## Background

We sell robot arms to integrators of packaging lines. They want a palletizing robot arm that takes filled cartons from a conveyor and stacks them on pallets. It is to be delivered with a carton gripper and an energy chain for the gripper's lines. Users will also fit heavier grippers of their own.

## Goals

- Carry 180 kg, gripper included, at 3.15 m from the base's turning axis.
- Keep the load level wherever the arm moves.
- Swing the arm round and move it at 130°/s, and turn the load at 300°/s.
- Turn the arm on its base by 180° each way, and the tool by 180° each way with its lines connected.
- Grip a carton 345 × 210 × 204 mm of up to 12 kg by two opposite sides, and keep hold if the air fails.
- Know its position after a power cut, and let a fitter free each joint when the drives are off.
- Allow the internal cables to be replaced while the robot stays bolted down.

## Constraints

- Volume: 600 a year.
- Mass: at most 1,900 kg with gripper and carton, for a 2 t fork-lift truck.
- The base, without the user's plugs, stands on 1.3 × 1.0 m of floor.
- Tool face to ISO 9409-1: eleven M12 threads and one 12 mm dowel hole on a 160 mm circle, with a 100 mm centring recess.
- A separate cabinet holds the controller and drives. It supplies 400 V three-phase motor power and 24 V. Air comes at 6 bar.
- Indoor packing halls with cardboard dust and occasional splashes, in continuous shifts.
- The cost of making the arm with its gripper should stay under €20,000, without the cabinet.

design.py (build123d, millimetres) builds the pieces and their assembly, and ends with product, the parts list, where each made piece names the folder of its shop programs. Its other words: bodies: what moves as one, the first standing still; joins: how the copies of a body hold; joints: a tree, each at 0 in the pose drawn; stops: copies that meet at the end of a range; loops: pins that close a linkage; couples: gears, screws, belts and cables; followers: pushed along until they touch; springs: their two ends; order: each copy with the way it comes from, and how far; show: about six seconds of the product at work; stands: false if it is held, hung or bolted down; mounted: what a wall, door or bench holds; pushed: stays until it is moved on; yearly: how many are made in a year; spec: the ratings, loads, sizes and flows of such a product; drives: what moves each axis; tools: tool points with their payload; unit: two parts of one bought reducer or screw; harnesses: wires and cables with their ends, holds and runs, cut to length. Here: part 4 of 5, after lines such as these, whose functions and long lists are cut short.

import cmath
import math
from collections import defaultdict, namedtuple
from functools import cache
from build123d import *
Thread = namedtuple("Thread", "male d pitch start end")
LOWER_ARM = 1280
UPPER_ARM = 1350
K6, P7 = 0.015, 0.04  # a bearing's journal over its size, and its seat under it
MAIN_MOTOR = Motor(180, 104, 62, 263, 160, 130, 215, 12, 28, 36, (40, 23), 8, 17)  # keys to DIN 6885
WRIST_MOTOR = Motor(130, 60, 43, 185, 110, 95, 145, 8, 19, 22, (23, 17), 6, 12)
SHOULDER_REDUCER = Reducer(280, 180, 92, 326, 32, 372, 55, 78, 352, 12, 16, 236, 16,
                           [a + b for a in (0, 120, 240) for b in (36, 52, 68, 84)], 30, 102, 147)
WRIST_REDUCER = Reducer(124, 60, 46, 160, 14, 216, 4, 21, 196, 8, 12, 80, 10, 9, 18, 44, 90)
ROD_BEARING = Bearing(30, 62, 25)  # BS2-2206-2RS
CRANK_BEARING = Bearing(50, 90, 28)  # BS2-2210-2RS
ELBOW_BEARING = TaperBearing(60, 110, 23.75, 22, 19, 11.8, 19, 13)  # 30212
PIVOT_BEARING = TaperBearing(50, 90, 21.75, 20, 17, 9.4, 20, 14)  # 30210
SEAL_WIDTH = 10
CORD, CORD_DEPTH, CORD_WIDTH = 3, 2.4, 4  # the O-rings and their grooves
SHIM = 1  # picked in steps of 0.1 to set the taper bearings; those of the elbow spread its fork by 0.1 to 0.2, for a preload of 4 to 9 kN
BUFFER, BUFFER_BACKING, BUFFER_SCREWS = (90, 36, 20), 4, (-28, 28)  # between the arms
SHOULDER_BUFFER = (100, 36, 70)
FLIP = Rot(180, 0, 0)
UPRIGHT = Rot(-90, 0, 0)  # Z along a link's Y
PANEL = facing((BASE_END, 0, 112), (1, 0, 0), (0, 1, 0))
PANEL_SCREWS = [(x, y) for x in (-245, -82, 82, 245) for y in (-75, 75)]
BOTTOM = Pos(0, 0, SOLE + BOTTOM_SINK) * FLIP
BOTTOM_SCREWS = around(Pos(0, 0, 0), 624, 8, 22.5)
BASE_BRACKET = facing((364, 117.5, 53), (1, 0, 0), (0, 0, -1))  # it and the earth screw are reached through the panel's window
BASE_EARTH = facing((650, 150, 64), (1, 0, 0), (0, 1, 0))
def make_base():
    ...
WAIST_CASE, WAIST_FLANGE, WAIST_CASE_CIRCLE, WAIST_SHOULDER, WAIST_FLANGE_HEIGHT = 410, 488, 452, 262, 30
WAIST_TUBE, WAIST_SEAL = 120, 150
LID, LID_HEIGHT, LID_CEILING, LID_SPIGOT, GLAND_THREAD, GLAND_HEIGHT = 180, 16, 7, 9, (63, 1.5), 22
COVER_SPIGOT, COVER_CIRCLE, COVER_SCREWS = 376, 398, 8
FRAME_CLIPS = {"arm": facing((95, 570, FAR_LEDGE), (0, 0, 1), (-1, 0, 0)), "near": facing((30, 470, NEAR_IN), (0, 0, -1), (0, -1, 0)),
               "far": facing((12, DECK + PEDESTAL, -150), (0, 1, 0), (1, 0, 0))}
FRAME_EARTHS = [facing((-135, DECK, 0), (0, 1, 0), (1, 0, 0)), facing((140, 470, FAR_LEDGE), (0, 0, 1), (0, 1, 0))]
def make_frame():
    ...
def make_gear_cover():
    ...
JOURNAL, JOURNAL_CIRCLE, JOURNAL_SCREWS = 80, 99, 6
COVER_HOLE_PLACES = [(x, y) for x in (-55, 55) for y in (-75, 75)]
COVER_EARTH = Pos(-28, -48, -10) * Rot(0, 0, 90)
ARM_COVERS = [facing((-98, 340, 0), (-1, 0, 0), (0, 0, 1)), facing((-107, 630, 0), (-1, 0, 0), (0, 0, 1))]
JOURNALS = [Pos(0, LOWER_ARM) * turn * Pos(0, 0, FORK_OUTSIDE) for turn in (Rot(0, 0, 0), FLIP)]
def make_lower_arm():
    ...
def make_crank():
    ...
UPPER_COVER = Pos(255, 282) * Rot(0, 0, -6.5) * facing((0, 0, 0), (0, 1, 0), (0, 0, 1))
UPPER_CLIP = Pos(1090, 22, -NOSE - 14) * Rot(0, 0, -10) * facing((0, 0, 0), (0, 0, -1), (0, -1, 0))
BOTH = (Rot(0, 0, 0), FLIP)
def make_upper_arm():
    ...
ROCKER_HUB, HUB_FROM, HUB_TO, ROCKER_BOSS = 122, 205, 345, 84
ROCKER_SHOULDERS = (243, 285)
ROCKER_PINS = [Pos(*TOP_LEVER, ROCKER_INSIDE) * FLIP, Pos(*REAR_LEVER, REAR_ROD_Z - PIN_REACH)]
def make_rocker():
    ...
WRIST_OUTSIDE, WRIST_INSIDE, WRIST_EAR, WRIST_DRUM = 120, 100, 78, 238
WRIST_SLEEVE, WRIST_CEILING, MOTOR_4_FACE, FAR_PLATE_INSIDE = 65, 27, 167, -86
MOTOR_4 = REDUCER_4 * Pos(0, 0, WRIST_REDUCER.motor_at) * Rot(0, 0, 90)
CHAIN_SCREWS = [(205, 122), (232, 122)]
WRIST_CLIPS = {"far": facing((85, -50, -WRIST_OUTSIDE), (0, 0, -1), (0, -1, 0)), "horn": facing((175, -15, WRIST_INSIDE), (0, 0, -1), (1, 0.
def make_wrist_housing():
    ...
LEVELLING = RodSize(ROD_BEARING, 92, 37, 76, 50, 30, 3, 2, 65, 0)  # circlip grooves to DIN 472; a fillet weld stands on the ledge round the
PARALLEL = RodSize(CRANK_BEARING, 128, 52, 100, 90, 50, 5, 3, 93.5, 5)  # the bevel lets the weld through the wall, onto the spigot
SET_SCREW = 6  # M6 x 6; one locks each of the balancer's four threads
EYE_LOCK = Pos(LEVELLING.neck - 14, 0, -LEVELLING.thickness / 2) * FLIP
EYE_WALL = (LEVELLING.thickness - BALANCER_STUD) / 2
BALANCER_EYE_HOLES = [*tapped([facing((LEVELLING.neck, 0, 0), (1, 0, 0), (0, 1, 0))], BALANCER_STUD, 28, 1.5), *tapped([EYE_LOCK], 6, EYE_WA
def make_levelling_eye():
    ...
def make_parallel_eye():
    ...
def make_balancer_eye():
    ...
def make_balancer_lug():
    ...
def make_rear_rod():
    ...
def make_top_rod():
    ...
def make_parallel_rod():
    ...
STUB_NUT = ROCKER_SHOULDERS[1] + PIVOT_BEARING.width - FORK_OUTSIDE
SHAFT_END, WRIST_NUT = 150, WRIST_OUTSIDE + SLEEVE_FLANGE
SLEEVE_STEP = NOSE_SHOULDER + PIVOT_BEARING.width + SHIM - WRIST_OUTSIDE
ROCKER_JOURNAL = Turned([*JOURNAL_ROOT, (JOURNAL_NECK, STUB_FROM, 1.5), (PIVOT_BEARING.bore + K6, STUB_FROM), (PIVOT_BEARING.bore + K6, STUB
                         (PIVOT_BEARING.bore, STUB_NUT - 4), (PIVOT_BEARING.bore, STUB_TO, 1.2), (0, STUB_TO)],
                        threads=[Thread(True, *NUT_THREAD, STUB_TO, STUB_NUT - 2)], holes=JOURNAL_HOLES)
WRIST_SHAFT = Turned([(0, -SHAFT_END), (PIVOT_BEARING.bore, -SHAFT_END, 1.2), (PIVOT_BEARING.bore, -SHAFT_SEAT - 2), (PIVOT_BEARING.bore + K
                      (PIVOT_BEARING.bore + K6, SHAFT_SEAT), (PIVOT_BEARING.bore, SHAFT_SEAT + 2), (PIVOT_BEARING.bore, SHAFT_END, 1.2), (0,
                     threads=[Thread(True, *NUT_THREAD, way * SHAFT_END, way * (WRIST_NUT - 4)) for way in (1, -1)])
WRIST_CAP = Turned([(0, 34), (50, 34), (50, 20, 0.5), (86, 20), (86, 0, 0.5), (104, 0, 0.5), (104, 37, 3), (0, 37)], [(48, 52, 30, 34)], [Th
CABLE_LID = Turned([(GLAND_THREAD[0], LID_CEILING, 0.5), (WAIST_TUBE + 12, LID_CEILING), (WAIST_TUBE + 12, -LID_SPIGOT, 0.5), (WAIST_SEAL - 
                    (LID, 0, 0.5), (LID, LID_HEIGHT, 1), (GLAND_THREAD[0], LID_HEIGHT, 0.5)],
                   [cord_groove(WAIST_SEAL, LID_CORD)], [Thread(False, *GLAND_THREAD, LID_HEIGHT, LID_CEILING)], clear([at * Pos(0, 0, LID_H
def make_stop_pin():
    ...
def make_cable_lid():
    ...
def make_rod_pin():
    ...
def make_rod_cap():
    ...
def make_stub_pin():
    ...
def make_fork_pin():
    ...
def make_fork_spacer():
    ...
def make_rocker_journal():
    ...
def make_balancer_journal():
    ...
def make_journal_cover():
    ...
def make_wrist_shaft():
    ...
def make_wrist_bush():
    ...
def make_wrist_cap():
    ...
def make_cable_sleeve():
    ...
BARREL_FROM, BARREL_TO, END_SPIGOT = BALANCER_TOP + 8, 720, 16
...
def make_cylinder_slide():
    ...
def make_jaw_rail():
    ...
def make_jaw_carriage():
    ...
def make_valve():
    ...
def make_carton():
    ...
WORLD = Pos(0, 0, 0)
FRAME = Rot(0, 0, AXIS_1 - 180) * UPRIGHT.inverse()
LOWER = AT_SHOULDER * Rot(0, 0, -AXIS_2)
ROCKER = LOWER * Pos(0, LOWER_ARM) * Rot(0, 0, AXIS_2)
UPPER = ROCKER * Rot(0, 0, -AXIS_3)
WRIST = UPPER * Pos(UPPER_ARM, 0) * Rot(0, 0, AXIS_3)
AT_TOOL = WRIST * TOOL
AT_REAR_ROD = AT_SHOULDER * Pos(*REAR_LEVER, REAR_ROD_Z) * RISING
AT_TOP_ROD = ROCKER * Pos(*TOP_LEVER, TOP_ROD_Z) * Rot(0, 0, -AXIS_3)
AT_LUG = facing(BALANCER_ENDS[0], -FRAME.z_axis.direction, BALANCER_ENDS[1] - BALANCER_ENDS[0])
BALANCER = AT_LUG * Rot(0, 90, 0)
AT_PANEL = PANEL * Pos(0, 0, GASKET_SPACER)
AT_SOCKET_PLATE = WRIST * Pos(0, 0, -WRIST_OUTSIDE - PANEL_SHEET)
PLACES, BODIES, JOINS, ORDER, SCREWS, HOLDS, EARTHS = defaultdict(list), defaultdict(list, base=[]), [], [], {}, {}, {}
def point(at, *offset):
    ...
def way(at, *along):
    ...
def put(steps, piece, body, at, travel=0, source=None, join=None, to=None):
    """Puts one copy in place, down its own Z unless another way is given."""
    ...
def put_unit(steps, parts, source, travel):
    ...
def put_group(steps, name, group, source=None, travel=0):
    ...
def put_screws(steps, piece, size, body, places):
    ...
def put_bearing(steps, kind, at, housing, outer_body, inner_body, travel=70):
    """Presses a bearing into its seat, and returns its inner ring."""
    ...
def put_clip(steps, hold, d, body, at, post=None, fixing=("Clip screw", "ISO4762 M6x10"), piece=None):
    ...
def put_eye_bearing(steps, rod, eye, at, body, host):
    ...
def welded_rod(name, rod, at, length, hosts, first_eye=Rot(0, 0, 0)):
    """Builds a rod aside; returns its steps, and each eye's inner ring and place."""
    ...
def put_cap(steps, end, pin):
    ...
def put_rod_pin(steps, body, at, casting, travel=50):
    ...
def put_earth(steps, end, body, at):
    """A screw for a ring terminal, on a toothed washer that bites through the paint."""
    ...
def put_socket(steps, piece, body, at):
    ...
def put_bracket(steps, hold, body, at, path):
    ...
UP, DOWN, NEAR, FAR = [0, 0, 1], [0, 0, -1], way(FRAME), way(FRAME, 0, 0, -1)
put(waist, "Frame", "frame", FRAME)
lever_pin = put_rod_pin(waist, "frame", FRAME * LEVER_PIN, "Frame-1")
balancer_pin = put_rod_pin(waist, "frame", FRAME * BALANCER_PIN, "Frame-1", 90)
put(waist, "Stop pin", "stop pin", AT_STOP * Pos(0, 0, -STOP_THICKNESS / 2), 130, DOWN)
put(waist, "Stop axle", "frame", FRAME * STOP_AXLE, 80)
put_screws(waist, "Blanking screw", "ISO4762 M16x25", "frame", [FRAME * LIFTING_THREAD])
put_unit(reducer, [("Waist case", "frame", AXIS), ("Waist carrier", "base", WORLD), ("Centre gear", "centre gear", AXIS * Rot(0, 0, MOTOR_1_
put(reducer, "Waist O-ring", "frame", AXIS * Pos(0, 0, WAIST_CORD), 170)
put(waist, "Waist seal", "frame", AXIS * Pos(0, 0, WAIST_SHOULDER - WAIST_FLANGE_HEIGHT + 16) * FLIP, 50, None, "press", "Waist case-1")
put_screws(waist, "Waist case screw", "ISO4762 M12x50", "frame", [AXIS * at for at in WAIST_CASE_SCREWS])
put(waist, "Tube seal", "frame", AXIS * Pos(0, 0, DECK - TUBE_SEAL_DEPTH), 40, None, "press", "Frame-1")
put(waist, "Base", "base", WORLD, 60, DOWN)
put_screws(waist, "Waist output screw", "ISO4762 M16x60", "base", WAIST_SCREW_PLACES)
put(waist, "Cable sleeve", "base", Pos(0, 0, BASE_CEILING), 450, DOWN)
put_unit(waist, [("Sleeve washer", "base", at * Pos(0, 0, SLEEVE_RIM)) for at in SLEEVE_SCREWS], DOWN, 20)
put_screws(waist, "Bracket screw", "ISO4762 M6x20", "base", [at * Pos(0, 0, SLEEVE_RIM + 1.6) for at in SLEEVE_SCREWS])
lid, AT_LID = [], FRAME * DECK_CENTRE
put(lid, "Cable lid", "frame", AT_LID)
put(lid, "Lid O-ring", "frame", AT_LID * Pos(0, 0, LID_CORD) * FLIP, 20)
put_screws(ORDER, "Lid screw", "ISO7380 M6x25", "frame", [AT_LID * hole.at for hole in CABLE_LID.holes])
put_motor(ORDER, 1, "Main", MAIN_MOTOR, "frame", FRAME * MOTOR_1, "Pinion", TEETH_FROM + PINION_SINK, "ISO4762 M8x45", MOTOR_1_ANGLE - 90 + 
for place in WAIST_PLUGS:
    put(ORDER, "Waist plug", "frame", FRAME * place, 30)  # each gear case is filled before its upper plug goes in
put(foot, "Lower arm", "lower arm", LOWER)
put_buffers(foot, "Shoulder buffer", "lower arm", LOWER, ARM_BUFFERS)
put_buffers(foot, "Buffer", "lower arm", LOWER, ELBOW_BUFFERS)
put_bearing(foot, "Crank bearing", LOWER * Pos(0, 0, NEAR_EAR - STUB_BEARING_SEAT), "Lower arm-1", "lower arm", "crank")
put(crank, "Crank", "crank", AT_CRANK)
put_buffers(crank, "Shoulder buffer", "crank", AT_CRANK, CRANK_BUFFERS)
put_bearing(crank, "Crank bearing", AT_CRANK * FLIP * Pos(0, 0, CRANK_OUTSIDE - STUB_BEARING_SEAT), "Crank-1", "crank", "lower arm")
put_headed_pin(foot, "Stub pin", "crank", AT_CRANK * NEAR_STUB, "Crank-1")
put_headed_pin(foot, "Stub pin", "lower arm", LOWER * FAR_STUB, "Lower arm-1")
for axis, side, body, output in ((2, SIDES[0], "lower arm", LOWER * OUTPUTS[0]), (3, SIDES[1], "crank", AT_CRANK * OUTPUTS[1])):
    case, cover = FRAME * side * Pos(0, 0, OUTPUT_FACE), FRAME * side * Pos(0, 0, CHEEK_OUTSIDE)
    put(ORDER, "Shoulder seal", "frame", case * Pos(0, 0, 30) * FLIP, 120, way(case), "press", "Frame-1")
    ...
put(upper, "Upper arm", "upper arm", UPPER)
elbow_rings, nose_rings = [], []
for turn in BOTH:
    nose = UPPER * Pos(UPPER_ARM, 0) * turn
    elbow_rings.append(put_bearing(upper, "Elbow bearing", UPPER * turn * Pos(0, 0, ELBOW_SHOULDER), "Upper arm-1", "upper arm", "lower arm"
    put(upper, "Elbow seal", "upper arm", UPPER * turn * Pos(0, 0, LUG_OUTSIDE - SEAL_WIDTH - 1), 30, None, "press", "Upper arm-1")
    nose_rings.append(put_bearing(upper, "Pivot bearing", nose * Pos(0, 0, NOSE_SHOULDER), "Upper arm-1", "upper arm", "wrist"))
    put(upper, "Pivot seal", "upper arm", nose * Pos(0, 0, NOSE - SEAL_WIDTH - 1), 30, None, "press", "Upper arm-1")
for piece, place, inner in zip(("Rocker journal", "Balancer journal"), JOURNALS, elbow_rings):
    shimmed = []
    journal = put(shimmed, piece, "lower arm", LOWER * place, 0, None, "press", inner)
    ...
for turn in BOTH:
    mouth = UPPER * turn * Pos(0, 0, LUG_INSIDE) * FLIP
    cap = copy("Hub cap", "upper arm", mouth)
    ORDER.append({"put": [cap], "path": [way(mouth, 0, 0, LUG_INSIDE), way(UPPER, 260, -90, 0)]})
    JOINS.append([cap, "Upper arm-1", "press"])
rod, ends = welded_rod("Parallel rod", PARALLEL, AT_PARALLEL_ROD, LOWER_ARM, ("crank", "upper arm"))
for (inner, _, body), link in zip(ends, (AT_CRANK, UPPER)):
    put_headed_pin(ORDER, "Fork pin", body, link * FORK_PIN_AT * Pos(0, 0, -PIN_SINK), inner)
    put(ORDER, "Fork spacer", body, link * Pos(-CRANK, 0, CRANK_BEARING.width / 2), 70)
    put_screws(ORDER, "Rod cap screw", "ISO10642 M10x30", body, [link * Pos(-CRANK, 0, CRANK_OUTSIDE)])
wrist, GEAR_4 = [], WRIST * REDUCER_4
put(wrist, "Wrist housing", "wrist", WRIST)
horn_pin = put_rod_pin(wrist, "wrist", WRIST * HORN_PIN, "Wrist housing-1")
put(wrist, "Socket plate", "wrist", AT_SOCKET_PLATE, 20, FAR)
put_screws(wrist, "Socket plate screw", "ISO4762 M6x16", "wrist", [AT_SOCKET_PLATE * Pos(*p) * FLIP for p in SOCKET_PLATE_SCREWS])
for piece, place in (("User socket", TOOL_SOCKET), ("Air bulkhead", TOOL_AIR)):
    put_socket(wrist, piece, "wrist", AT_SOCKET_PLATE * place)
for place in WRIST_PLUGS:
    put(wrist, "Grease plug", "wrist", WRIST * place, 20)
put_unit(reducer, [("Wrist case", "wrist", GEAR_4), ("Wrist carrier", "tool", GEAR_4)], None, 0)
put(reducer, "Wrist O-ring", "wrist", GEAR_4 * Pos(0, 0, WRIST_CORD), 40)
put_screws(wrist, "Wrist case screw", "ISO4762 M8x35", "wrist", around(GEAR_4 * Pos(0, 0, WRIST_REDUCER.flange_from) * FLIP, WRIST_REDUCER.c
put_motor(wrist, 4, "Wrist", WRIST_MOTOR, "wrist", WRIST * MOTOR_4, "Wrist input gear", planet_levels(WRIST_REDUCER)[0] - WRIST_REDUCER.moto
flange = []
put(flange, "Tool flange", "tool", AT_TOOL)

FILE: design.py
put(flange, "Tool plate", "tool", AT_TOOL * Pos(0, 0, FLANGE_RIM), 40)
put_screws(flange, "Plate screw", "ISO10642 M8x20", "tool", [AT_TOOL * at * Pos(0, 0, TOOL_PLATE_TOP) for at in TOOL_PLATE_SCREWS])
put(flange, "Dowel", "tool", AT_TOOL * TOOL_DOWEL, 30, None, "press", "Tool flange-1")
put(flange, "Shoe block", "tool", AT_TOOL * BLOCK * UPRIGHT.inverse(), 20, UP)
put_screws(flange, "Bracket screw", "ISO4762 M6x20", "tool", [AT_TOOL * BLOCK * Pos(*p, -TOOL_PLATE) * FLIP for p in BLOCK_SCREWS])
put(flange, "Hose guide", "tool", AT_TOOL * BLOCK * UPRIGHT.inverse() * Pos(0, BLOCK_HEIGHT / 2), 60, None, "press", "Shoe block-1")
put(flange, "Chain shoe", "tool", AT_TOOL * Pos(0, 0, SHOE_AT), 40)
put_screws(flange, "Block screw", "ISO10642 M6x25", "tool", [AT_TOOL * at * Pos(0, 0, SHOE_AT + SHOE) for at in SHOE_SCREWS])
put(flange, "Valve", "tool", AT_TOOL * VALVE, 30)
put_screws(flange, "Valve screw", "ISO4762 M6x35", "tool", [AT_TOOL * VALVE * Pos(*p, VALVE_SIZE[2]) for p in VALVE_SCREWS])
put_group(wrist, "flange", flange, DOWN, 60)
put_screws(wrist, "Flange screw", "ISO4762 M10x30", "tool", [AT_TOOL * at for at in FLANGE_SCREWS])
put_group(ORDER, "wrist", wrist, way(WRIST, 1, 0, 0), 200)
put(ORDER, "Wrist shaft", "wrist", WRIST, 320)
JOINS += [[inner, "Wrist shaft-1", "press"] for inner in nose_rings]
for turn in BOTH:
    put(ORDER, "Pivot shim", "wrist", WRIST * turn * Pos(0, 0, WRIST_OUTSIDE + SLEEVE_STEP - SHIM), 110)
    put(ORDER, "Wrist bush", "wrist", WRIST * turn * Pos(0, 0, WRIST_OUTSIDE), 110, None, "press", "Wrist housing-1")
    put(ORDER, "Lock nut", "wrist", WRIST * turn * Pos(0, 0, WRIST_NUT), 40)
    put(ORDER, "Wrist cap", "wrist", WRIST * turn * Pos(0, 0, WRIST_OUTSIDE), 40)

# levelling linkage: the rocker goes on with the top rod
rocker = []
put(rocker, "Rocker", "rocker", ROCKER)
front_pin, rear_pin = (put_rod_pin(rocker, "rocker", ROCKER * at, "Rocker-1") for at in ROCKER_PINS)
hub_rings = [put_bearing(rocker, "Pivot bearing", ROCKER * Pos(0, 0, z) * turn, "Rocker-1", "rocker", "lower arm", 90) for z, turn in zip(ROCKER_SHOULDERS, BOTH[::-1])]
put(rocker, "Pivot seal", "rocker", ROCKER * Pos(0, 0, HUB_FROM + SEAL_WIDTH + 1) * FLIP, 50, None, "press", "Rocker-1")
rod, top_ends = welded_rod("Top rod", LEVELLING, AT_TOP_ROD, UPPER_ARM, ("rocker", "wrist"), FLIP)
put_group(rocker, "top rod", rod, FAR, 50)
put_cap(rocker, top_ends[0], front_pin)
put_group(ORDER, "rocker", rocker, NEAR, 220)
JOINS += [[inner, "Rocker journal-1", "press"] for inner in hub_rings]
put(ORDER, "Lock nut", "lower arm", LOWER * JOURNALS[0] * Pos(0, 0, STUB_NUT), 60)
put(ORDER, "Hub cap", "rocker", ROCKER * Pos(0, 0, HUB_TO), 30, None, "press", "Rocker-1")
put_cap(ORDER, top_ends[1], horn_pin)
rod, rear_ends = welded_rod("Rear rod", LEVELLING, AT_REAR_ROD, LOWER_ARM, ("frame", "rocker"))
put_group(ORDER, "rear rod", rod, NEAR, 50)
for end, pin in zip(rear_ends, (lever_pin, rear_pin)):
    put_cap(ORDER, end, pin)

# balancer, closed in a press and mounted with the arm upright, its rod held 2 out by a fitter's split collar
balancer, head, plunger, guide, PLUNGER = [], [], [], [], BALANCER * Pos(0, 0, ROD_OUT)
TOPWARD = way(BALANCER, 0, 0, -1)
put(balancer, "Balancer barrel", "balancer", BALANCER)
put(head, "Balancer head", "balancer", BALANCER)
put(head, "Balancer lug", "balancer", AT_LUG, 20, TOPWARD)
put_screws(head, "Lug screw", "ISO10642 M12x45", "balancer", [BALANCER * hole.at for hole in BALANCER_HEAD.holes])
lug_end = put_eye_bearing(head, LEVELLING, "Balancer lug-1", AT_LUG, "balancer", "lower arm"), AT_LUG, "lower arm"
put_group(balancer, "balancer head", head, TOPWARD, 50)
put(plunger, "Balancer rod", "balancer rod", PLUNGER)
put(plunger, "Balancer piston", "balancer rod", PLUNGER, 40, TOPWARD)
put(plunger, "Set screw", "balancer rod", PLUNGER * PISTON_LOCK * Pos(0, 0, SET_SCREW - (PISTON_HUB - PISTON_THREAD[0]) / 2), 20)
put(plunger, "Guide band", "balancer rod", PLUNGER * Pos(0, 0, BAND_FROM), 30, TOPWARD, "snap", "Balancer piston-1")
put(plunger, "Spring guide", "balancer rod", PLUNGER * Pos(0, 0, SPRING_FROM), 840)
put_group(balancer, "plunger", plunger, way(BALANCER), 640)
for piece, spring in SPRINGS.items():
    put(balancer, piece, "balancer", PLUNGER * Pos(0, 0, SPRING_FROM + spring.seat), 840)  # greased
put(balancer, "Spring guide", "balancer", BALANCER * Pos(0, 0, SPRING_TO) * FLIP, 380, way(BALANCER))
put(guide, "Balancer foot", "balancer", BALANCER)
put(guide, "Guide bush", "balancer", BALANCER * Pos(0, 0, GUIDE_FROM), 80, TOPWARD, "press", "Balancer foot-1")

put(guide, "Rod wiper", "balancer", BALANCER * Pos(0, 0, BARREL_TO + 1), 20, None, "press", "Balancer foot-1")
put_group(balancer, "balancer foot", guide, way(BALANCER), 320)
AT_EYE = AT_LUG * Pos(BALANCER_SPAN, 0) * Rot(0, 0, 180)
put(balancer, "Balancer eye", "balancer rod", AT_EYE, 40, way(BALANCER))
put(balancer, "Set screw", "balancer rod", AT_EYE * EYE_LOCK * Pos(0, 0, SET_SCREW - EYE_WALL), 20)
for place in BARREL_LOCKS:
    put(balancer, "Set screw", "balancer", BALANCER * place, 20)
eye_end = put_eye_bearing(balancer, LEVELLING, "Balancer eye-1", AT_EYE, "balancer rod", "frame"), AT_EYE, "frame"
put_group(ORDER, "balancer", balancer, FAR, 180)
put_cap(ORDER, lug_end, "Balancer journal-1")
put_cap(ORDER, eye_end, balancer_pin)

# gripper and chain
put(ORDER, "Gripper hub", "tool", AT_TOOL, 40, DOWN)
put_screws(ORDER, "Hub screw", "ISO10642 M12x30", "tool", [AT_TOOL * at for at in HUB_SCREWS])
gripper, AT_BEAM = [], AT_TOOL * Pos(0, 0, BEAM_TOP - BEAM)
put(gripper, "Gripper beam", "tool", AT_BEAM)
AT_CYLINDER = AT_TOOL * Pos(CYLINDER_FROM, 0, BEAM_TOP)
put_unit(gripper, [("Cylinder body", "tool", AT_CYLINDER), ("Cylinder slide", "front jaw", AT_CYLINDER)], UP, 30)
for rail in (AT_TOOL * Pos(0, 0, BEAM_TOP) * at for at in RAILS):
    saddle = rail * CARRIAGE_AT * Pos(0, 0, CARRIAGE[2])
    put_unit(gripper, [("Jaw rail", "tool", rail), ("Jaw carriage", "front jaw", rail * CARRIAGE_AT)], UP, 30)
    put(gripper, "Jaw saddle", "front jaw", saddle * UPRIGHT.inverse(), 30, UP)
    put_screws(gripper, "Saddle screw", "ISO10642 M5x12", "front jaw", [saddle * at * Pos(0, 0, SADDLE) for at in CARRIAGE_SCREWS])
put_screws(gripper, "Flush screw", "ISO10642 M6x20", "tool", [AT_BEAM * at for at in FLUSH_SCREWS])
put(gripper, "Jaw block", "tool", AT_TOOL, 30)
put_screws(gripper, "Jaw block screw", "ISO10642 M8x30", "tool", [AT_BEAM * at for at in JAW_BLOCK_SCREWS])
for name, body, jaw, fixing in (("front jaw", "front jaw", AT_TOOL * FRONT_JAW, ("Plate screw", "ISO10642 M8x20")), ("rear jaw", "tool", AT_TOOL * REAR_JAW, ("Jaw block screw", "ISO10642 M8x30"))):
    padded = []
    put(padded, "Jaw pad", body, jaw * Pos(0, 0, -PAD), 10, way(jaw, 0, 0, -1), "glue", put(padded, "Jaw", body, jaw))
    put_group(gripper, name, padded, way(jaw), 20)
    put_screws(gripper, *fixing, body, [jaw * at for at in JAW_SCREWS])
put_screws(gripper, "Piston screw", "ISO4762 M8x20", "front jaw", [AT_TOOL * FRONT_JAW * PISTON_SCREW])
put_group(ORDER, "gripper", gripper, DOWN, 80)
put_screws(ORDER, "Beam screw", "ISO10642 M10x30", "tool", [AT_BEAM * at for at in BEAM_SCREWS])
put(ORDER, "Chain strap", "wrist", WRIST * Pos(0, 0, WRIST_OUTSIDE), 50)
CHAIN_BODIES = ["tool", *(f"chain {k}" for k in range(1, len(CHAIN_BENDS))), "wrist"]
put_unit(ORDER, [("Chain moving end", "tool", AT_TOOL), ("Chain fixed end", "wrist", WRIST),
                 *((("Outer chain link", "Inner chain link")[k % 2], CHAIN_BODIES[k], AT_TOOL * CHAIN_LINKS[k]) for k in range(1, len(CHAIN_BENDS)))], way(WRIST, 0.8, 0, 0.6), 400)
put_screws(ORDER, "Bracket screw", "ISO4762 M6x20", "wrist", [WRIST * Pos(*p, WRIST_OUTSIDE + SHEET + 6) for p in CHAIN_SCREWS])
put_screws(ORDER, "Shoe screw", "ISO4762 M6x30", "tool", [AT_TOOL * at * Pos(0, 0, SHOE_AT) * FLIP for at in CHAIN_FOOT_SCREWS])

# the harness is drawn in; then its earth leads are screwed down, its clips closed round it, and the covers put on
put_earth(ORDER, "base earth", "base", BASE_EARTH)
for name, body, place in (("frame earth", "frame", FRAME * FRAME_EARTHS[0]), ("frame bond", "frame", FRAME * FRAME_EARTHS[1]), ("arm earth", "lower arm", LOWER * ARM_COVERS[0] * COVER_EARTH),
                          ("arm bond", "lower arm", LOWER * ARM_COVERS[1] * COVER_EARTH), ("upper earth", "upper arm", UPPER * UPPER_COVER * COVER_EARTH)):
    put_earth(ORDER, name, body, place)
put_bracket(ORDER, "base", "base", BASE_BRACKET, [[150, 0, 0], [0, 0, 38], [230, 0, 0]])
gland = put(ORDER, "Cable gland", "frame", AT_LID * Pos(0, 0, LID_HEIGHT), 12)  # closed round the harness with axis 1 at its zero
HOLDS["waist"] = {"by": gland, "at": point(AT_LID, 0, 0, LID_HEIGHT + GLAND_HEIGHT / 2), "along": UP, "after": gland}
for name, place in FRAME_CLIPS.items():
    put_clip(ORDER, f"frame {name}", {"arm": 15, "near": 20, "far": 30}[name], "frame", FRAME * place, "Clip post")
lid = []
put(lid, "Bottom cover", "base", BOTTOM)
put(lid, "Glide plate", "base", BOTTOM * FLIP, 10)
put_screws(lid, "Glide screw", "ISO10642 M4x8", "base", [BOTTOM * FLIP * hole.at for hole in GLIDE_HOLES])
put_group(ORDER, "bottom cover", lid, DOWN, 30)
put_screws(ORDER, "Cover screw", "ISO7380 M6x12", "base", [BOTTOM * at * Pos(0, 0, SHEET) for at in BOTTOM_SCREWS])
for hold, body, place in (("arm low", "lower arm", LOWER * ARM_COVERS[0]), ("arm high", "lower arm", LOWER * ARM_COVERS[1]), ("upper in", "upper arm", UPPER * UPPER_COVER)):
    lid = []
    put(lid, "Harness cover", body, place)
    put_clip(lid, hold, 15, body, place * COVER_CLIP, "Cover post")
    put_screws(lid, "Cover screw", "ISO7380 M6x12", body, [place * Pos(0, 0, SHEET) * COVER_CLIP * FLIP])
    put_group(ORDER, f"cover {hold}", lid, way(place), 90)
    put_screws(ORDER, "Cover screw", "ISO7380 M6x12", body, [place * Pos(*p, SHEET) for p in COVER_HOLE_PLACES])
put_clip(ORDER, "upper out", 15, "upper arm", UPPER * UPPER_CLIP, "Clip post")
put_clip(ORDER, "wrist", 15, "wrist", WRIST * WRIST_CLIPS["far"], "Clip post")
put_clip(ORDER, "horn", 12, "wrist", WRIST * WRIST_CLIPS["horn"])
put_clip(ORDER, "tool", 12, "tool", AT_TOOL * TOOL_CLIP)
panel = []
put(panel, "Connector plate", "base", AT_PANEL)
put(panel, "Power socket", "base", AT_PANEL * POWER_SOCKET * Pos(0, 0, PANEL_SHEET), 30)
put_screws(panel, "Socket screw", "ISO4762 M4x10", "base", [AT_PANEL * POWER_SOCKET * Pos(*p, PANEL_SHEET + 4) for p in POWER_SOCKET_SCREWS])
for piece, place in (("Signal socket", SIGNAL_SOCKET), ("User socket", USER_SOCKET), ("Air bulkhead", AIR_SOCKET), *(("Release button", at) for at in BUTTONS)):
    put_socket(panel, piece, "base", AT_PANEL * place)
put_unit(panel, [("Board post", "base", AT_PANEL * at) for at in BOARD_POSTS], way(AT_PANEL * FLIP), 12)
for piece, place in (("Brake board", BRAKE_BOARD), ("Measuring board", MEASURING_BOARD)):
    put(panel, piece, "base", AT_PANEL * place * FLIP * Pos(0, 0, BOARD_GAP), 20)
put_screws(panel, "Board screw", "ISO4762 M3x6", "base", [AT_PANEL * at * Pos(0, 0, BOARD_GAP + BOARD) for at in BOARD_POSTS])
battery_clip = put_clip(panel, "battery", 15, "base", AT_PANEL * BATTERY_CLIP, fixing=("Battery screw", "ISO4762 M6x8"))
del HOLDS["battery"]
AT_BATTERY = AT_PANEL * BATTERY_CLIP * clip_centre(15) * UPRIGHT
put(panel, "Battery", "base", AT_BATTERY, 40, way(AT_PANEL, -1, 0, 0), "clamp", battery_clip)
BAR_FEET = [AT_PANEL * EARTH_BAR * Pos(x, 0) for x in BAR_SCREWS]
put_unit(panel, [("Earth washer", "base", at) for at in BAR_FEET], way(BAR_FEET[0]), 10)
put(panel, "Earth bar", "base", AT_PANEL * EARTH_BAR * Pos(0, 0, TOOTHED_WASHER), 20)
put_screws(panel, "Earth bar screw", "ISO4762 M6x16", "base", [at * Pos(0, 0, TOOTHED_WASHER + BAR[2]) for at in BAR_FEET])
put(panel, "Earth washer", "base", AT_PANEL * SCREEN_POST, 10)
put_clip(panel, "screen", 20, "base", AT_PANEL * SCREEN_POST * Pos(0, 0, TOOTHED_WASHER), "Plate post", piece="Screen clamp")
put_clip(panel, "signals", 15, "base", AT_PANEL * SIGNAL_POST, "Plate post")
put(panel, "Plate gasket", "base", PANEL * Pos(0, 0, (GASKET_SPACER - GASKET) / 2), 50, way(PANEL, 0, 0, -1))
put_unit(panel, [("Gasket spacer", "base", PANEL * Pos(*p)) for p in PANEL_SCREWS], way(PANEL, 0, 0, -1), 20)
put_group(ORDER, "connector plate", panel, way(PANEL), 80)
put_screws(ORDER, "Panel screw", "ISO4762 M6x20", "base", [AT_PANEL * Pos(*p, PANEL_SHEET) for p in PANEL_SCREWS])
put(ORDER, "Carton", "tool", AT_TOOL * Pos(0, CARTON_ASIDE, CARTON_TOP), 220, DOWN)  # only the two pads' friction holds it, and it stays behind when they open

# ---------------------------------------------------------------- harnesses
# The controller stands in a cabinet of its own, and all lines end on the connector plate.
#   400 V, three phases from each of its four drives: 21 A to motors 1 to 3 (56 A peak), 5.6 A to motor 4 (15.5 A peak); power socket, single cores through axis 1, one servo cable to each motor
#   24 V LIFT from its brake contactor, and 24 V for the release buttons (5 A fuse): 3.6 A; power socket, brake board, the brake pair in each servo cable
#   24 V 0.3 A and RS-485: signal socket, measuring board (TVS array on the bus, 5 V and 3.3 V on board, 3.6 V battery), four twisted pairs in a screen to each resolver and thermistor
#   24 V 0.1 A from two of its outputs, and an input for the grip's pressure switch: user socket, wrist socket, valve; air at 6 bar: both bulkheads, valve, cylinder
#   Earth: the power socket's leading contact, earth bar, and from there each motor, the base, the frame and both arms
#   Screens: each servo cable's lies on its motor plug's earthed shell, and goes on as a drain wire beside its cores to the earth bar; behind the plate the cores run in a copper braid, clamped to it
#   The stop buttons, on cabinet and pendant, make a category 1 stop: the drives brake, LIFT drops, and their contactors open once the brakes hold.
def socket(on, by, at, **more):
    return {"on": on, "by": by, "at": point(at), "out": way(at), **more}


def behind_panel(place, depth, at=AT_PANEL):
    return at * place * FLIP * Pos(0, 0, depth)


def breakout(at, place, along):
    return {"at": point(at, *place), "along": way(at, *along)}


def led(at, *places):
    return [point(at, *place) for place in places]


def motor_ends(axis):
    motor, name, at = (MAIN_MOTOR, f"Main motor-{axis}", PLACES["Main motor"][axis - 1]) if axis < 4 else (WRIST_MOTOR, "Wrist motor-1", WRIST * MOTOR_4)
    power, resolver = motor_sockets(motor)
    angled = {"exit": way(FRAME, 1 if axis == 1 else -1, 0, 0)} if axis < 4 else {}
    return {f"motor {axis}": socket(name, f"M{motor.sockets[0]} 6", at * power, **angled), f"resolver {axis}": socket(name, f"M{motor.sockets[1]} 12", at * resolver, **(angled if axis > 1 else {})),
            f"input {axis}": {"board": "Measuring board-1", "ref": f"J{axis + 1}", "keyed": "numbered, and cut to staggered lengths"}}


def servo_cores(axis):
    """Each core's net, its terminal on the connector plate, its pin at the motor, its colour, size and current."""
    size, amps = (6, 21) if axis < 4 else (0.75, 5.6)
    first = 3 * axis - 2 if axis < 4 else 11
    return [*((f"{phase}{axis}", f"power.{first + k}", pin, colour, size, amps) for k, (phase, pin, colour) in enumerate(zip("UVW", "126", ("brown", "black", "grey")))),
            ("PE", f"earth.{axis + 1}", "3", "green-yellow", size, 0),
            (f"BRAKE{axis}", f"brakes.{axis}", "4", "red", 0.5, BRAKE_AMPS[axis - 1]), ("GND", f"brakes.{axis + 4}", "5", "white", 0.5, BRAKE_AMPS[axis - 1])]


def loose_cores(axis):
    """The same cores and the screen's drain wire, from the plate to where the cable's jacket begins."""
    return [*([net, terminal, f"{JACKETS[axis]}.{axis}{pin}", f"{size} mm2 {colour} PTFE 600 V", amps] for net, terminal, pin, colour, size, amps in servo_cores(axis)),
            ["PE", f"earth.{axis + 7}", f"{JACKETS[axis]}.{axis}S", "2.5 mm2 green PTFE"]]


def motor_cables(axis):
    cores = servo_cores(axis)
    signals = zip(resolver_nets(axis), ("white", "brown", "green", "yellow", "grey", "pink", "blue", "red", "screen"))
    return [{"kind": f"6x{cores[0][4]} screened robot cable", "d": 14.8 if axis < 4 else 8.1, "from": JACKETS[axis], "to": f"motor {axis}",
             "cores": [*([net, f"{axis}{pin}", pin, f"{colour} {size} mm2", amps] for net, _, pin, colour, size, amps in cores), ["PE", f"{axis}S", "3", "screen", 0]]},
            {"kind": "4x2x0.08 screened robot cable", "d": 4.2, "from": f"input {axis}", "to": f"resolver {axis}", "cores": [[net, str(k), str(k), colour, 0.05] for k, (net, colour) in enumerate(signals, 1)]}]


def tool_lines(first, last, size):
    signals = zip(("24V", "GRIP", "0V", "RELEASE", "GRIPPED"), ("brown", "white", "blue", "black", "grey"))
    return [{"kind": f"5x{size} robot cable", "from": first, "to": last, "cores": [[net, str(k), str(k), colour, 0.05] for k, (net, colour) in enumerate(signals, 1)]},
            {"kind": "PU hose 6x4", "d": 6, "from": f"{first} air", "to": f"{last} air"}]


CHAIN_COPIES = ["Chain moving end-1", *(BODIES[body][0] for body in CHAIN_BODIES[1:-1]), "Chain fixed end-1"]
TOOL_HOLDS = {"horn": HOLDS.pop("horn"), "tool": HOLDS.pop("tool"), "fork 4": breakout(WRIST, (156, -62, 5), (0, -0.4, 1)), "fork 5": breakout(AT_TOOL, (-40, 215, 8), (1, 0.5, 0))}
for k, (name, link) in enumerate(zip(CHAIN_COPIES, CHAIN_LINKS)):
    TOOL_HOLDS[f"link {k}"] = {"by": name, **breakout(AT_TOOL * link, (0, 0, (CHAIN_INSIDE + CHAIN_OUTSIDE) / 2), (1, 0, 0))}
HOLDS.update({"fork 2": breakout(FRAME, (20, 770, -380), (1, 0.7, -0.9)), "fork 3": breakout(FRAME, (20, 770, 420), (1, 0.7, 0.9))})
# From the base's clamp to the gland the lines lie unbound, and but for the hose none is over 4.2 thick. They bear 470 degrees a metre or more, so the
# 0.4 m along axis 1 take its whole twist. With the plate and the gland off, the harness is drawn out upward and a new one in, and the robot stays on its floor.
RISER = led(WORLD, (230, 80, 42), (90, 28, 38), (12, 4, 100), (0, 0, 200))
JACKETS = {1: "far jackets", 2: "far jackets", 3: "near jacket", 4: "arm jacket"}
JACKET_ENDS = {"far jackets": ((-13, 530, -100), (0, -0.05, 1)), "near jacket": ((80, 490, 162), (1, 0, -0.2)), "arm jacket": ((96, 514, -76), (-0.5, -0.7, 0.4))}
# two service loops let the connector plate be laid on the floor behind the base
POWER_LOOP = led(WORLD, (480, 130, 45), (570, 200, 50), (540, 255, 100), (465, 215, 150), (500, 150, 150), (590, 150, 115))
SIGNAL_LOOP = led(WORLD, (450, 60, 40), (430, -80, 36), (480, -190, 36), (550, -150, 40), (540, -50, 70), (600, -15, 105))
MOTOR_AXES = (1, 2, 3, 4)

HARNESSES = [
    {"name": "Arm", "after": "Shoe screw-1", "holds": HOLDS,
     "ends": {"power": socket("Connector plate-1", "heavy-duty", behind_panel(POWER_SOCKET, 16), drawn="Power socket-1", amps=70, mm2=10, fitted_in_place=True),  # pins 11 to 18 are the 16 A ones
              "user": socket("Connector plate-1", "M12 5", behind_panel(USER_SOCKET, 12), drawn="User socket-2"),
              "user air": socket("Air bulkhead-2", "fitting", behind_panel(AIR_SOCKET, 12)),
              "earth": socket("Earth bar-1", "screw", AT_PANEL * EARTH_BAR * Pos(0, 0, TOOTHED_WASHER + BAR[2]), row=way(AT_PANEL, 1, 0, 0), pitch=BAR_PITCH, mm2=10),
              **{name: {"by": "strip", "body": "frame", **breakout(FRAME, *place)} for name, place in JACKET_ENDS.items()}, **EARTHS,
              "brake supply": {"board": "Brake board-1", "ref": "J1"}, "brakes": {"board": "Brake board-1", "ref": "J2"},
              **{name: end for axis in MOTOR_AXES for name, end in motor_ends(axis).items()},
              "outlet": socket("Socket plate-1", "M12 5", behind_panel(TOOL_SOCKET, 12, AT_SOCKET_PLATE), drawn="User socket-1", fitted_in_place=True),
              "outlet air": socket("Air bulkhead-1", "fitting", behind_panel(TOOL_AIR, 12, AT_SOCKET_PLATE))},
     "runs": [["base", 790, *RISER, "waist"], {"cover": "grey braid", "via": ["base", 600, *POWER_LOOP, "screen"]}, {"cover": "spiral", "via": ["base", 760, *SIGNAL_LOOP, "signals"]},
              ["screen", 115, "power"], ["screen", 125, "earth"], ["screen", 115, "brakes"], ["power", 150, "brake supply"], ["signals", 105, "user"], ["signals", 140, "user air"],
              *(["signals", length, f"input {axis}"] for axis, length in zip(MOTOR_AXES, (140, 115, 95, 80))),
              ["earth", 400, *led(WORLD, (600, 30, 45), (575, 110, 32), (610, 215, 40)), "base earth"], ["waist", 170, *led(FRAME, (-45, 490, 0)), "frame earth"], ["frame arm", 120, "frame bond"],
              ["arm low", 95, "arm earth"], ["arm high", 71, "arm bond"], ["upper in", 95, "upper earth"],
              {"cover": "sleeve", "via": ["waist", 142, "far jackets", 50.5, "frame far"]}, ["frame far", 212, "motor 1"], ["frame far", 270, *led(FRAME, (-70, 470, -268)), "resolver 1"],
              {"cover": "sleeve", "via": ["frame far", 405, *led(FRAME, (-5, 560, -250), (-20, 690, -315)), "fork 2"]},
              {"cover": "sleeve", "via": ["waist", 250, *led(FRAME, (50, 486, 45), (112, 484, 120)), "near jacket", 50.5, "frame near", 465, *led(FRAME, (-55, 530, 215), (-45, 680, 335)), "fork 3"]},
              ["fork 2", 167, "motor 2"], ["fork 2", 170, "resolver 2"], ["fork 3", 155, "motor 3"], ["fork 3", 185, "resolver 3"],
              {"cover": "braid", "via": ["waist", 150, "arm jacket", 62, "frame arm", 820, *led(LOWER, (-200, -80, -90), (-190, 90, -90), (-36, 170, -72)), "arm low", 296, "arm high",
                                         1015, *led(LOWER, (6, 1120, 0), (-10, LOWER_ARM, 0)), *led(UPPER, (70, 170, 0)), "upper in",
                                         890, *led(UPPER, (520, 195, 0), (760, 118, -35), (870, 84, -78)), "upper out", 410, *led(WRIST, (-20, -10, -200)), "wrist"]},
              ["wrist", 250, "motor 4"], ["wrist", 175, "resolver 4"], ["wrist", 120, "outlet"], ["wrist", 145, "outlet air"]],
     "wires": [["+24V", "power.15", "brake supply.1", "0.75 mm2 red", 3.6], ["LIFT", "power.16", "brake supply.2", "0.75 mm2 orange", 3.6],
               ["GND", "power.17", "brake supply.3", "0.75 mm2 black", 1.8], ["GND", "power.18", "brake supply.4", "0.75 mm2 black", 1.8],
               *(wire for axis in MOTOR_AXES for wire in loose_cores(axis)),
               ["PE", "power.PE", "earth.1", "10 mm2 green-yellow flex"],
               ["PE", "earth.6", "base earth.1", "6 mm2 green-yellow PTFE"], ["PE", "earth.7", "frame earth.1", "6 mm2 green-yellow PTFE"],
               ["PE", "frame bond.1", "arm earth.1", "4 mm2 green-yellow flex"], ["PE", "arm bond.1", "upper earth.1", "4 mm2 green-yellow flex"]],
     "cables": [*(cable for axis in MOTOR_AXES for cable in motor_cables(axis)), *tool_lines("user", "outlet", 0.14)]},
    {"name": "Tool lead", "after": "Shoe screw-1", "holds": TOOL_HOLDS, "cables": tool_lines("plug", "valve", 0.25),
     "ends": {"plug": socket("User socket-1", "M12 5", AT_SOCKET_PLATE * TOOL_SOCKET * Pos(0, 0, PANEL_SHEET + 3)),
              "plug air": socket("Air bulkhead-1", "fitting", AT_SOCKET_PLATE * TOOL_AIR * Pos(0, 0, PANEL_SHEET + 3)),
              "valve air": socket("Valve-1", "fitting", AT_TOOL * VALVE * VALVE_INLETS[0]), "valve": socket("Valve-1", "M8 5", AT_TOOL * VALVE * VALVE_INLETS[1], fitted_in_place=True)},
     "runs": [["plug", 110, "fork 4"], ["plug air", 145, "fork 4"], ["fork 4", 110, "horn", 310, *led(WRIST, (105, 85, 110), (125, 50, 190)), f"link {len(CHAIN_BENDS)}"],
              *([f"link {k + 1}", 78, f"link {k}"] for k in range(len(CHAIN_BENDS))),
              {"cover": "grey sleeve", "via": ["link 0", 400, *led(AT_TOOL, (-40, -195, 95), (-150, -110, 50)), "tool", 280, *led(AT_TOOL, (-150, 120, 22)), "fork 5"]},
              ["fork 5", 125, "valve"], ["fork 5", 105, "valve air"]]},
    {"name": "Data link", "after": "Earth bar screw-1", "runs": [["socket", 150, "board"]],
     "ends": {"socket": socket("Connector plate-1", "M23 12", behind_panel(SIGNAL_SOCKET, 12), drawn="Signal socket-1"), "board": {"board": "Measuring board-1", "ref": "J1"}},
     "cables": [{"kind": "4x0.14 screened cable", "from": "socket", "to": "board",
                 "cores": [["+24V", "1", "1", "brown", 0.3], ["GND", "2", "2", "white", 0.3], ["DATA_A", "3", "3", "green", 0.05], ["DATA_B", "4", "4", "yellow", 0.05]]}]},
    {"name": "Battery lead", "after": "Battery-1", "runs": [{"via": ["cell", 190, "board"], "cover": "twisted"}],
     "ends": {"cell": socket("Battery-1", "lead", AT_BATTERY * Pos(0, 0, 25)), "board": {"board": "Measuring board-1", "ref": "J6"}},
     "wires": [["CELL", "cell.1", "board.1", "AWG26 red", 0.01], ["GND", "cell.2", "board.2", "AWG26 black", 0.01]]},
    *({"name": f"Jaw hose {n}", "after": "Beam screw-1", "runs": [["valve", length, "cylinder"]], "cables": [{"kind": "PU hose 4x2.5", "d": 4, "from": "valve", "to": "cylinder"}],
       "ends": {"valve": socket("Valve-1", "fitting", AT_TOOL * VALVE * outlet), "cylinder": socket("Cylinder body-1", "fitting", AT_CYLINDER * port, after="Piston screw-1")}}
      for n, (outlet, port, length) in enumerate(zip(VALVE_PORTS, CYLINDER_PORTS, (140, 170)), 1)),
]


# ---------------------------------------------------------------- the assembly
def copies(piece, shape):
    return [at * shape for at in PLACES[piece]]


def screws(piece):
    return copies(piece, screw(SCREWS[piece]))


if __name__ == "__main__":
    assembly = Compound(children=[
        *copies("Frame", make_frame()),  # Frame
        *copies("Rod pin", make_rod_pin()),  # Rod pin
        *screws("Rod pin screw"),  # Rod pin screw
        *copies("Stop pin", make_stop_pin()),  # Stop pin
        *copies("Stop axle", headless(10, 70, 5, 4)),  # Stop axle
        *screws("Blanking screw"),  # Blanking screw
        *copies("Waist case", make_waist_case()),  # Waist case
        *copies("Waist carrier", make_waist_carrier()),  # Waist carrier
        *copies("Centre gear", make_centre_gear()),  # Centre gear
        *copies("Waist O-ring", o_ring(WAIST_CASE - CORD_DEPTH)),  # Waist O-ring
        *copies("Waist seal", lip_seal(350, 380, 15)),  # Waist seal
        *screws("Waist case screw"),  # Waist case screw
        *copies("Tube seal", lip_seal(WAIST_TUBE, WAIST_SEAL, 12)),  # Tube seal
        *copies("Base", make_base()),  # Base
        *screws("Waist output screw"),  # Waist output screw
        *copies("Cable sleeve", make_cable_sleeve()),  # Cable sleeve
        *copies("Cable lid", make_cable_lid()),  # Cable lid
        *copies("Lid O-ring", o_ring(WAIST_SEAL - CORD_DEPTH)),  # Lid O-ring
        *screws("Lid screw"),  # Lid screw
        *copies("Cable gland", make_cable_gland()),  # Cable gland

        *copies("Sleeve washer", sleeve(6.4, 18, 1.6)),  # Sleeve washer
        *screws("Bracket screw"),  # Bracket screw
        *copies("Clip post", standoff(6, POST)),  # Clip post
        *copies("Clip 23", p_clip(TRUNK)),  # Clip 23
        *screws("Clip screw"),  # Clip screw
        *copies("Bottom cover", make_bottom_cover()),  # Bottom cover
        *copies("Glide plate", make_glide_plate()),  # Glide plate
        *screws("Glide screw"),  # Glide screw
        *screws("Cover screw"),  # Cover screw
        *copies("Clip bracket", make_clip_bracket()),  # Clip bracket
        *screws("Waist clip screw"),  # Waist clip screw
        *copies("Clip nut", make_clip_nut()),  # Clip nut
        *copies("Clip 15", p_clip(15)),  # Clip 15
        *copies("Clip 20", p_clip(20)),  # Clip 20
        *copies("Clip 30", p_clip(30)),  # Clip 30
        *copies("Main motor", motor_housing(MAIN_MOTOR)),  # Main motor
        *copies("Main rotor", motor_rotor(MAIN_MOTOR)),  # Main rotor
        *copies("Main stator", motor_stator(MAIN_MOTOR)),  # Main stator
        *copies("Main brake", motor_brake(MAIN_MOTOR)),  # Main brake
        *copies("Main resolver", motor_resolver(MAIN_MOTOR)),  # Main resolver
        *copies("Main motor bearing", motor_bearing(MAIN_MOTOR)),  # Main motor bearing
        *copies("Main motor O-ring", o_ring(MAIN_MOTOR.spigot - CORD_DEPTH)),  # Main motor O-ring
        *copies("Pinion", make_pinion()),  # Pinion
        *screws("Pinion screw"),  # Pinion screw
        *screws("Main motor screw"),  # Main motor screw
        *copies("Waist plug", headless(20, 10, 10, 5)),  # Waist plug
        *copies("Lower arm", make_lower_arm()),  # Lower arm
        *copies("Crank bearing outer ring", outer_ring(CRANK_BEARING)),  # Crank bearing outer ring
        *copies("Crank bearing inner ring", inner_ring(CRANK_BEARING)),  # Crank bearing inner ring
        *copies("Crank", make_crank()),  # Crank
        *copies("Stub pin", make_stub_pin()),  # Stub pin
        *screws("Pin screw"),  # Pin screw
        *copies("Shoulder seal", lip_seal(SHOULDER_REDUCER.carrier, SHOULDER_REDUCER.case, 18)),  # Shoulder seal
        *copies("Shoulder case", reducer_case(SHOULDER_REDUCER)),  # Shoulder case
        *copies("Shoulder carrier", reducer_carrier(SHOULDER_REDUCER, SHOULDER_OUTPUT_HOLES)),  # Shoulder carrier
        *copies("Inner output O-ring", o_ring(OUTPUT_CORDS["Inner"])),  # Inner output O-ring
        *copies("Outer output O-ring", o_ring(OUTPUT_CORDS["Outer"])),  # Outer output O-ring
        *screws("Shoulder case screw"),  # Shoulder case screw
        *screws("Shoulder output screw"),  # Shoulder output screw
        *copies("Gear cover", make_gear_cover()),  # Gear cover
        *copies("Cover O-ring", o_ring(COVER_SPIGOT - CORD_DEPTH)),  # Cover O-ring
        *screws("Gear cover screw"),  # Gear cover screw
        *copies("Oil plug", make_oil_plug()),  # Oil plug
        *copies("Shoulder input gear", input_gear(SHOULDER_REDUCER, MAIN_MOTOR)),  # Shoulder input gear
        *screws("Shoulder input gear screw"),  # Shoulder input gear screw
        *copies("Buffer", stop_pad(*BUFFER)),  # Buffer
        *copies("Shoulder buffer", stop_pad(*SHOULDER_BUFFER)),  # Shoulder buffer
        *screws("Buffer screw"),  # Buffer screw
        *copies("Upper arm", make_upper_arm()),  # Upper arm
        *copies("Elbow bearing outer ring", outer_ring(ELBOW_BEARING)),  # Elbow bearing outer ring
        *copies("Elbow bearing inner ring", roller_cone(ELBOW_BEARING)),  # Elbow bearing inner ring
        *copies("Elbow seal", lip_seal(JOURNAL, ELBOW_BEARING.outside)),  # Elbow seal
        *copies("Pivot bearing outer ring", outer_ring(PIVOT_BEARING)),  # Pivot bearing outer ring
        *copies("Pivot bearing inner ring", roller_cone(PIVOT_BEARING)),  # Pivot bearing inner ring
        *copies("Pivot seal", lip_seal(WRIST_SLEEVE, PIVOT_BEARING.outside)),  # Pivot seal
        *copies("Elbow shim", sleeve(60.2, 75, SHIM)),  # Elbow shim
        *copies("Rocker journal", make_rocker_journal()),  # Rocker journal
        *screws("Journal screw"),  # Journal screw
        *copies("Journal cover", make_journal_cover()),  # Journal cover
        *copies("Balancer journal", make_balancer_journal()),  # Balancer journal
        *copies("Parallel rod", make_parallel_rod()),  # Parallel rod
        *copies("Parallel eye", make_parallel_eye()),  # Parallel eye
        *copies("Crank circlip", circlip(PARALLEL)),  # Crank circlip
        *copies("Fork spacer", make_fork_spacer()),  # Fork spacer
        *copies("Pivot shim", sleeve(50.2, 62, SHIM)),  # Pivot shim
        *copies("Fork pin", make_fork_pin()),  # Fork pin
        *copies("Wrist housing", make_wrist_housing()),  # Wrist housing
        *copies("Socket plate", make_socket_plate()),  # Socket plate
        *screws("Socket plate screw"),  # Socket plate screw
        *copies("Clip 12", p_clip(12)),  # Clip 12
        *copies("Grease plug", headless(10, 8, 5, 4)),  # Grease plug
        *copies("Wrist case", reducer_case(WRIST_REDUCER)),  # Wrist case
        *copies("Wrist carrier", reducer_carrier(WRIST_REDUCER, WRIST_OUTPUT_HOLES)),  # Wrist carrier
        *copies("Wrist O-ring", o_ring(WRIST_REDUCER.case - CORD_DEPTH)),  # Wrist O-ring
        *screws("Wrist case screw"),  # Wrist case screw
        *copies("Wrist motor", motor_housing(WRIST_MOTOR)),  # Wrist motor
        *copies("Wrist rotor", motor_rotor(WRIST_MOTOR)),  # Wrist rotor
        *copies("Wrist stator", motor_stator(WRIST_MOTOR)),  # Wrist stator
        *copies("Wrist brake", motor_brake(WRIST_MOTOR)),  # Wrist brake
        *copies("Wrist resolver", motor_resolver(WRIST_MOTOR)),  # Wrist resolver
        *copies("Wrist motor bearing", motor_bearing(WRIST_MOTOR)),  # Wrist motor bearing
        *copies("Wrist motor O-ring", o_ring(WRIST_MOTOR.spigot - CORD_DEPTH)),  # Wrist motor O-ring
        *copies("Wrist input gear", input_gear(WRIST_REDUCER, WRIST_MOTOR)),  # Wrist input gear
        *screws("Wrist input gear screw"),  # Wrist input gear screw
        *screws("Wrist motor screw"),  # Wrist motor screw
        *copies("Tool flange", make_tool_flange()),  # Tool flange
        *copies("Tool plate", make_tool_plate()),  # Tool plate
        *screws("Plate screw"),  # Plate screw
        *copies("Dowel", make_dowel()),  # Dowel
        *copies("Shoe block", make_shoe_block()),  # Shoe block
        *copies("Hose guide", make_hose_guide()),  # Hose guide
        *copies("Chain shoe", make_chain_shoe()),  # Chain shoe
        *screws("Block screw"),  # Block screw
        *copies("Valve", make_valve()),  # Valve
        *screws("Valve screw"),  # Valve screw
        *screws("Flange screw"),  # Flange screw
        *copies("Wrist bush", make_wrist_bush()),  # Wrist bush
        *copies("Wrist shaft", make_wrist_shaft()),  # Wrist shaft
        *copies("Lock nut", make_lock_nut()),  # Lock nut
        *copies("Wrist cap", make_wrist_cap()),  # Wrist cap
        *copies("Rocker", make_rocker()),  # Rocker
        *copies("Top rod", make_top_rod()),  # Top rod
        *copies("Levelling eye", make_levelling_eye()),  # Levelling eye
        *copies("Rod bearing outer ring", outer_ring(ROD_BEARING)),  # Rod bearing outer ring
        *copies("Rod bearing inner ring", inner_ring(ROD_BEARING)),  # Rod bearing inner ring
        *copies("Rod circlip", circlip(LEVELLING)),  # Rod circlip
        *copies("Rod cap", make_rod_cap()),  # Rod cap
        *screws("Rod cap screw"),  # Rod cap screw
        *copies("Hub cap", make_hub_cap()),  # Hub cap
        *copies("Rear rod", make_rear_rod()),  # Rear rod
        *copies("Balancer barrel", make_balancer_barrel()),  # Balancer barrel
        *copies("Balancer head", make_balancer_head()),  # Balancer head
        *copies("Balancer lug", make_balancer_lug()),  # Balancer lug
        *screws("Lug screw"),  # Lug screw
        *copies("Balancer rod", make_balancer_rod()),  # Balancer rod
        *copies("Balancer piston", make_balancer_piston()),  # Balancer piston
        *copies("Set screw", headless(6, SET_SCREW, 3, 2.4)),  # Set screw
        *copies("Guide band", make_guide_band()),  # Guide band
        *copies("Outer spring", make_outer_spring()),  # Outer spring
        *copies("Middle spring", make_middle_spring()),  # Middle spring
        *copies("Spring guide", make_spring_guide()),  # Spring guide
        *copies("Inner spring", make_inner_spring()),  # Inner spring
        *copies("Balancer foot", make_balancer_foot()),  # Balancer foot
        *copies("Guide bush", sleeve(PISTON_ROD + 0.1, GUIDE_BUSH + P7, GUIDE_LENGTH)),  # Guide bush
        *copies("Rod wiper", lip_seal(PISTON_ROD, WIPER, 7)),  # Rod wiper
        *copies("Balancer eye", make_balancer_eye()),  # Balancer eye
        *copies("Gripper hub", make_gripper_hub()),  # Gripper hub
        *screws("Hub screw"),  # Hub screw
        *copies("Gripper beam", make_gripper_beam()),  # Gripper beam
        *copies("Cylinder body", make_cylinder_body()),  # Cylinder body
        *copies("Cylinder slide", make_cylinder_slide()),  # Cylinder slide
        *copies("Jaw block", make_jaw_block()),  # Jaw block
        *screws("Jaw block screw"),  # Jaw block screw
        *copies("Jaw rail", make_jaw_rail()),  # Jaw rail
        *copies("Jaw carriage", make_jaw_carriage()),  # Jaw carriage
        *copies("Jaw saddle", make_jaw_saddle()),  # Jaw saddle
        *screws("Saddle screw"),  # Saddle screw
        *screws("Piston screw"),  # Piston screw
        *screws("Flush screw"),  # Flush screw
        *copies("Jaw", make_jaw()),  # Jaw
        *copies("Jaw pad", make_jaw_pad()),  # Jaw pad
        *screws("Beam screw"),  # Beam screw
        *copies("Chain strap", make_chain_strap()),  # Chain strap
        *copies("Chain moving end", make_chain_moving_end()),  # Chain moving end
        *copies("Chain fixed end", make_chain_fixed_end()),  # Chain fixed end
        *copies("Inner chain link", make_inner_chain_link()),  # Inner chain link
        *copies("Outer chain link", make_outer_chain_link()),  # Outer chain link
        *screws("Shoe screw"),  # Shoe screw
        *copies("Harness cover", make_harness_cover()),  # Harness cover
        *copies("Cover post", standoff(6, POST, stud=False)),  # Cover post
        *copies("Connector plate", make_connector_plate()),  # Connector plate
        *copies("Power socket", make_power_socket()),  # Power socket
        *screws("Socket screw"),  # Socket screw
        *copies("Signal socket", panel_socket(20, 20)),  # Signal socket
        *copies("Panel nut M20", panel_nut(20)),  # Panel nut M20
        *copies("User socket", panel_socket(16, 14)),  # User socket
        *copies("Panel nut M16", panel_nut(16)),  # Panel nut M16
        *copies("Air bulkhead", panel_socket(16, 12)),  # Air bulkhead
        *copies("Release button", panel_socket(12, 4, BOARD_GAP)),  # Release button
        *copies("Panel nut M12", panel_nut(12)),  # Panel nut M12
        *copies("Board post", standoff(3, BOARD_GAP)),  # Board post
        *copies("Brake board", make_brake_board()),  # Brake board
        *copies("Measuring board", make_measuring_board()),  # Measuring board
        *screws("Board screw"),  # Board screw
        *screws("Battery screw"),  # Battery screw
        *copies("Battery", make_battery()),  # Battery
        *copies("Earth washer", sleeve(6.4, 12, TOOTHED_WASHER)),  # Earth washer
        *screws("Earth screw"),  # Earth screw
        *copies("Earth bar", make_earth_bar()),  # Earth bar
        *screws("Earth bar screw"),  # Earth bar screw
        *copies("Plate post", standoff(6, LONG_POST)),  # Plate post
        *copies("Screen clamp", p_clip(20)),  # Screen clamp
        *copies("Plate gasket", make_plate_gasket()),  # Plate gasket
        *copies("Gasket spacer", sleeve(6.4, 10, GASKET_SPACER)),  # Gasket spacer
        *screws("Panel screw"),  # Panel screw
        *copies("Carton", make_carton()),  # Carton
    ])

ORANGE = "#dc6410 paint"
IRON, CAST_ALUMINIUM, STEEL, ALLOY_STEEL, ALUMINIUM = "ductile iron", "aluminium A356", "structural steel S355", "alloy steel 42CrMo4", "aluminium 6061-T6"
MADE = {
    (IRON, ORANGE): ["Base", "Frame", "Lower arm", "Crank", "Upper arm"],
    ("cast iron", ORANGE): ["Gear cover"],
    (CAST_ALUMINIUM, ORANGE): ["Rocker", "Wrist housing"],
    (STEEL, ORANGE): ["Rear rod", "Top rod", "Parallel rod", "Levelling eye", "Parallel eye", "Balancer eye", "Balancer lug", "Balancer barrel", "Balancer head", "Balancer foot", "Rod cap", "Fork spacer"],
    (STEEL, "blackened steel"): ["Balancer piston"],
    (ALLOY_STEEL, ORANGE): ["Rod pin", "Fork pin", "Rocker journal", "Balancer journal", "Balancer rod"],
    (ALLOY_STEEL, "blackened steel"): ["Stop pin", "Stub pin", "Wrist shaft", "Wrist bush"],
    ("steel C45", "zinc steel"): ["Tool flange", "Jaw saddle"],
    ("case-hardening steel 16MnCr5", "ground steel"): ["Pinion"],
    ("spring steel", "blackened steel"): list(SPRINGS),
    ("mild steel S235", ORANGE): ["Bottom cover", "Harness cover", "Connector plate", "Socket plate"],
    ("mild steel S235", "zinc steel"): ["Clip bracket"],
    ("mild steel S235", "#d2d2d6 paint"): ["Chain strap"],
    (ALUMINIUM, ORANGE): ["Journal cover", "Wrist cap", "Cable lid"],
    (ALUMINIUM, "anodised aluminium"): ["Tool plate", "Shoe block", "Hose guide", "Chain shoe", "Gripper hub", "Gripper beam", "Jaw", "Jaw block"],
    ("acetal (POM)", "white plastic"): ["Cable sleeve", "Glide plate", "Spring guide"],
    ("rubber NBR", "black rubber"): ["Jaw pad"],
    ("foam", "black rubber"): ["Plate gasket"],
    ("FR4", "green"): ["Brake board", "Measuring board"],
}
PLANNED_THREADS = {"Rocker journal": ROCKER_JOURNAL.threads, "Wrist shaft": WRIST_SHAFT.threads, "Wrist cap": WRIST_CAP.threads, "Balancer barrel": BALANCER_BARREL.threads, "Balancer head": BALANCER_HEAD.threads,
                   "Balancer foot": BALANCER_FOOT.threads, "Balancer piston": BALANCER_PISTON.threads, "Balancer rod": BALANCER_ROD.threads, "Balancer eye": BALANCER_EYE_HOLES, "Cable lid": CABLE_LID.threads}


def listed(threads):
    return [{"male": t.male, "d": t.d, "pitch": t.pitch, "from": [0, 0, t.start], "to": [0, 0, t.end]} if isinstance(t, Thread) else
            {"male": False, "d": t.d, "pitch": t.pitch, "from": point(t.at), "to": point(t.at, 0, 0, -t.depth)} for t in threads]


def bought(name, material, finish, grams, threads=(), **more):
    return {"bought": name, "material": material, "finish": finish, "grams": grams, **({"threads": listed(threads)} if threads else {}), **more}
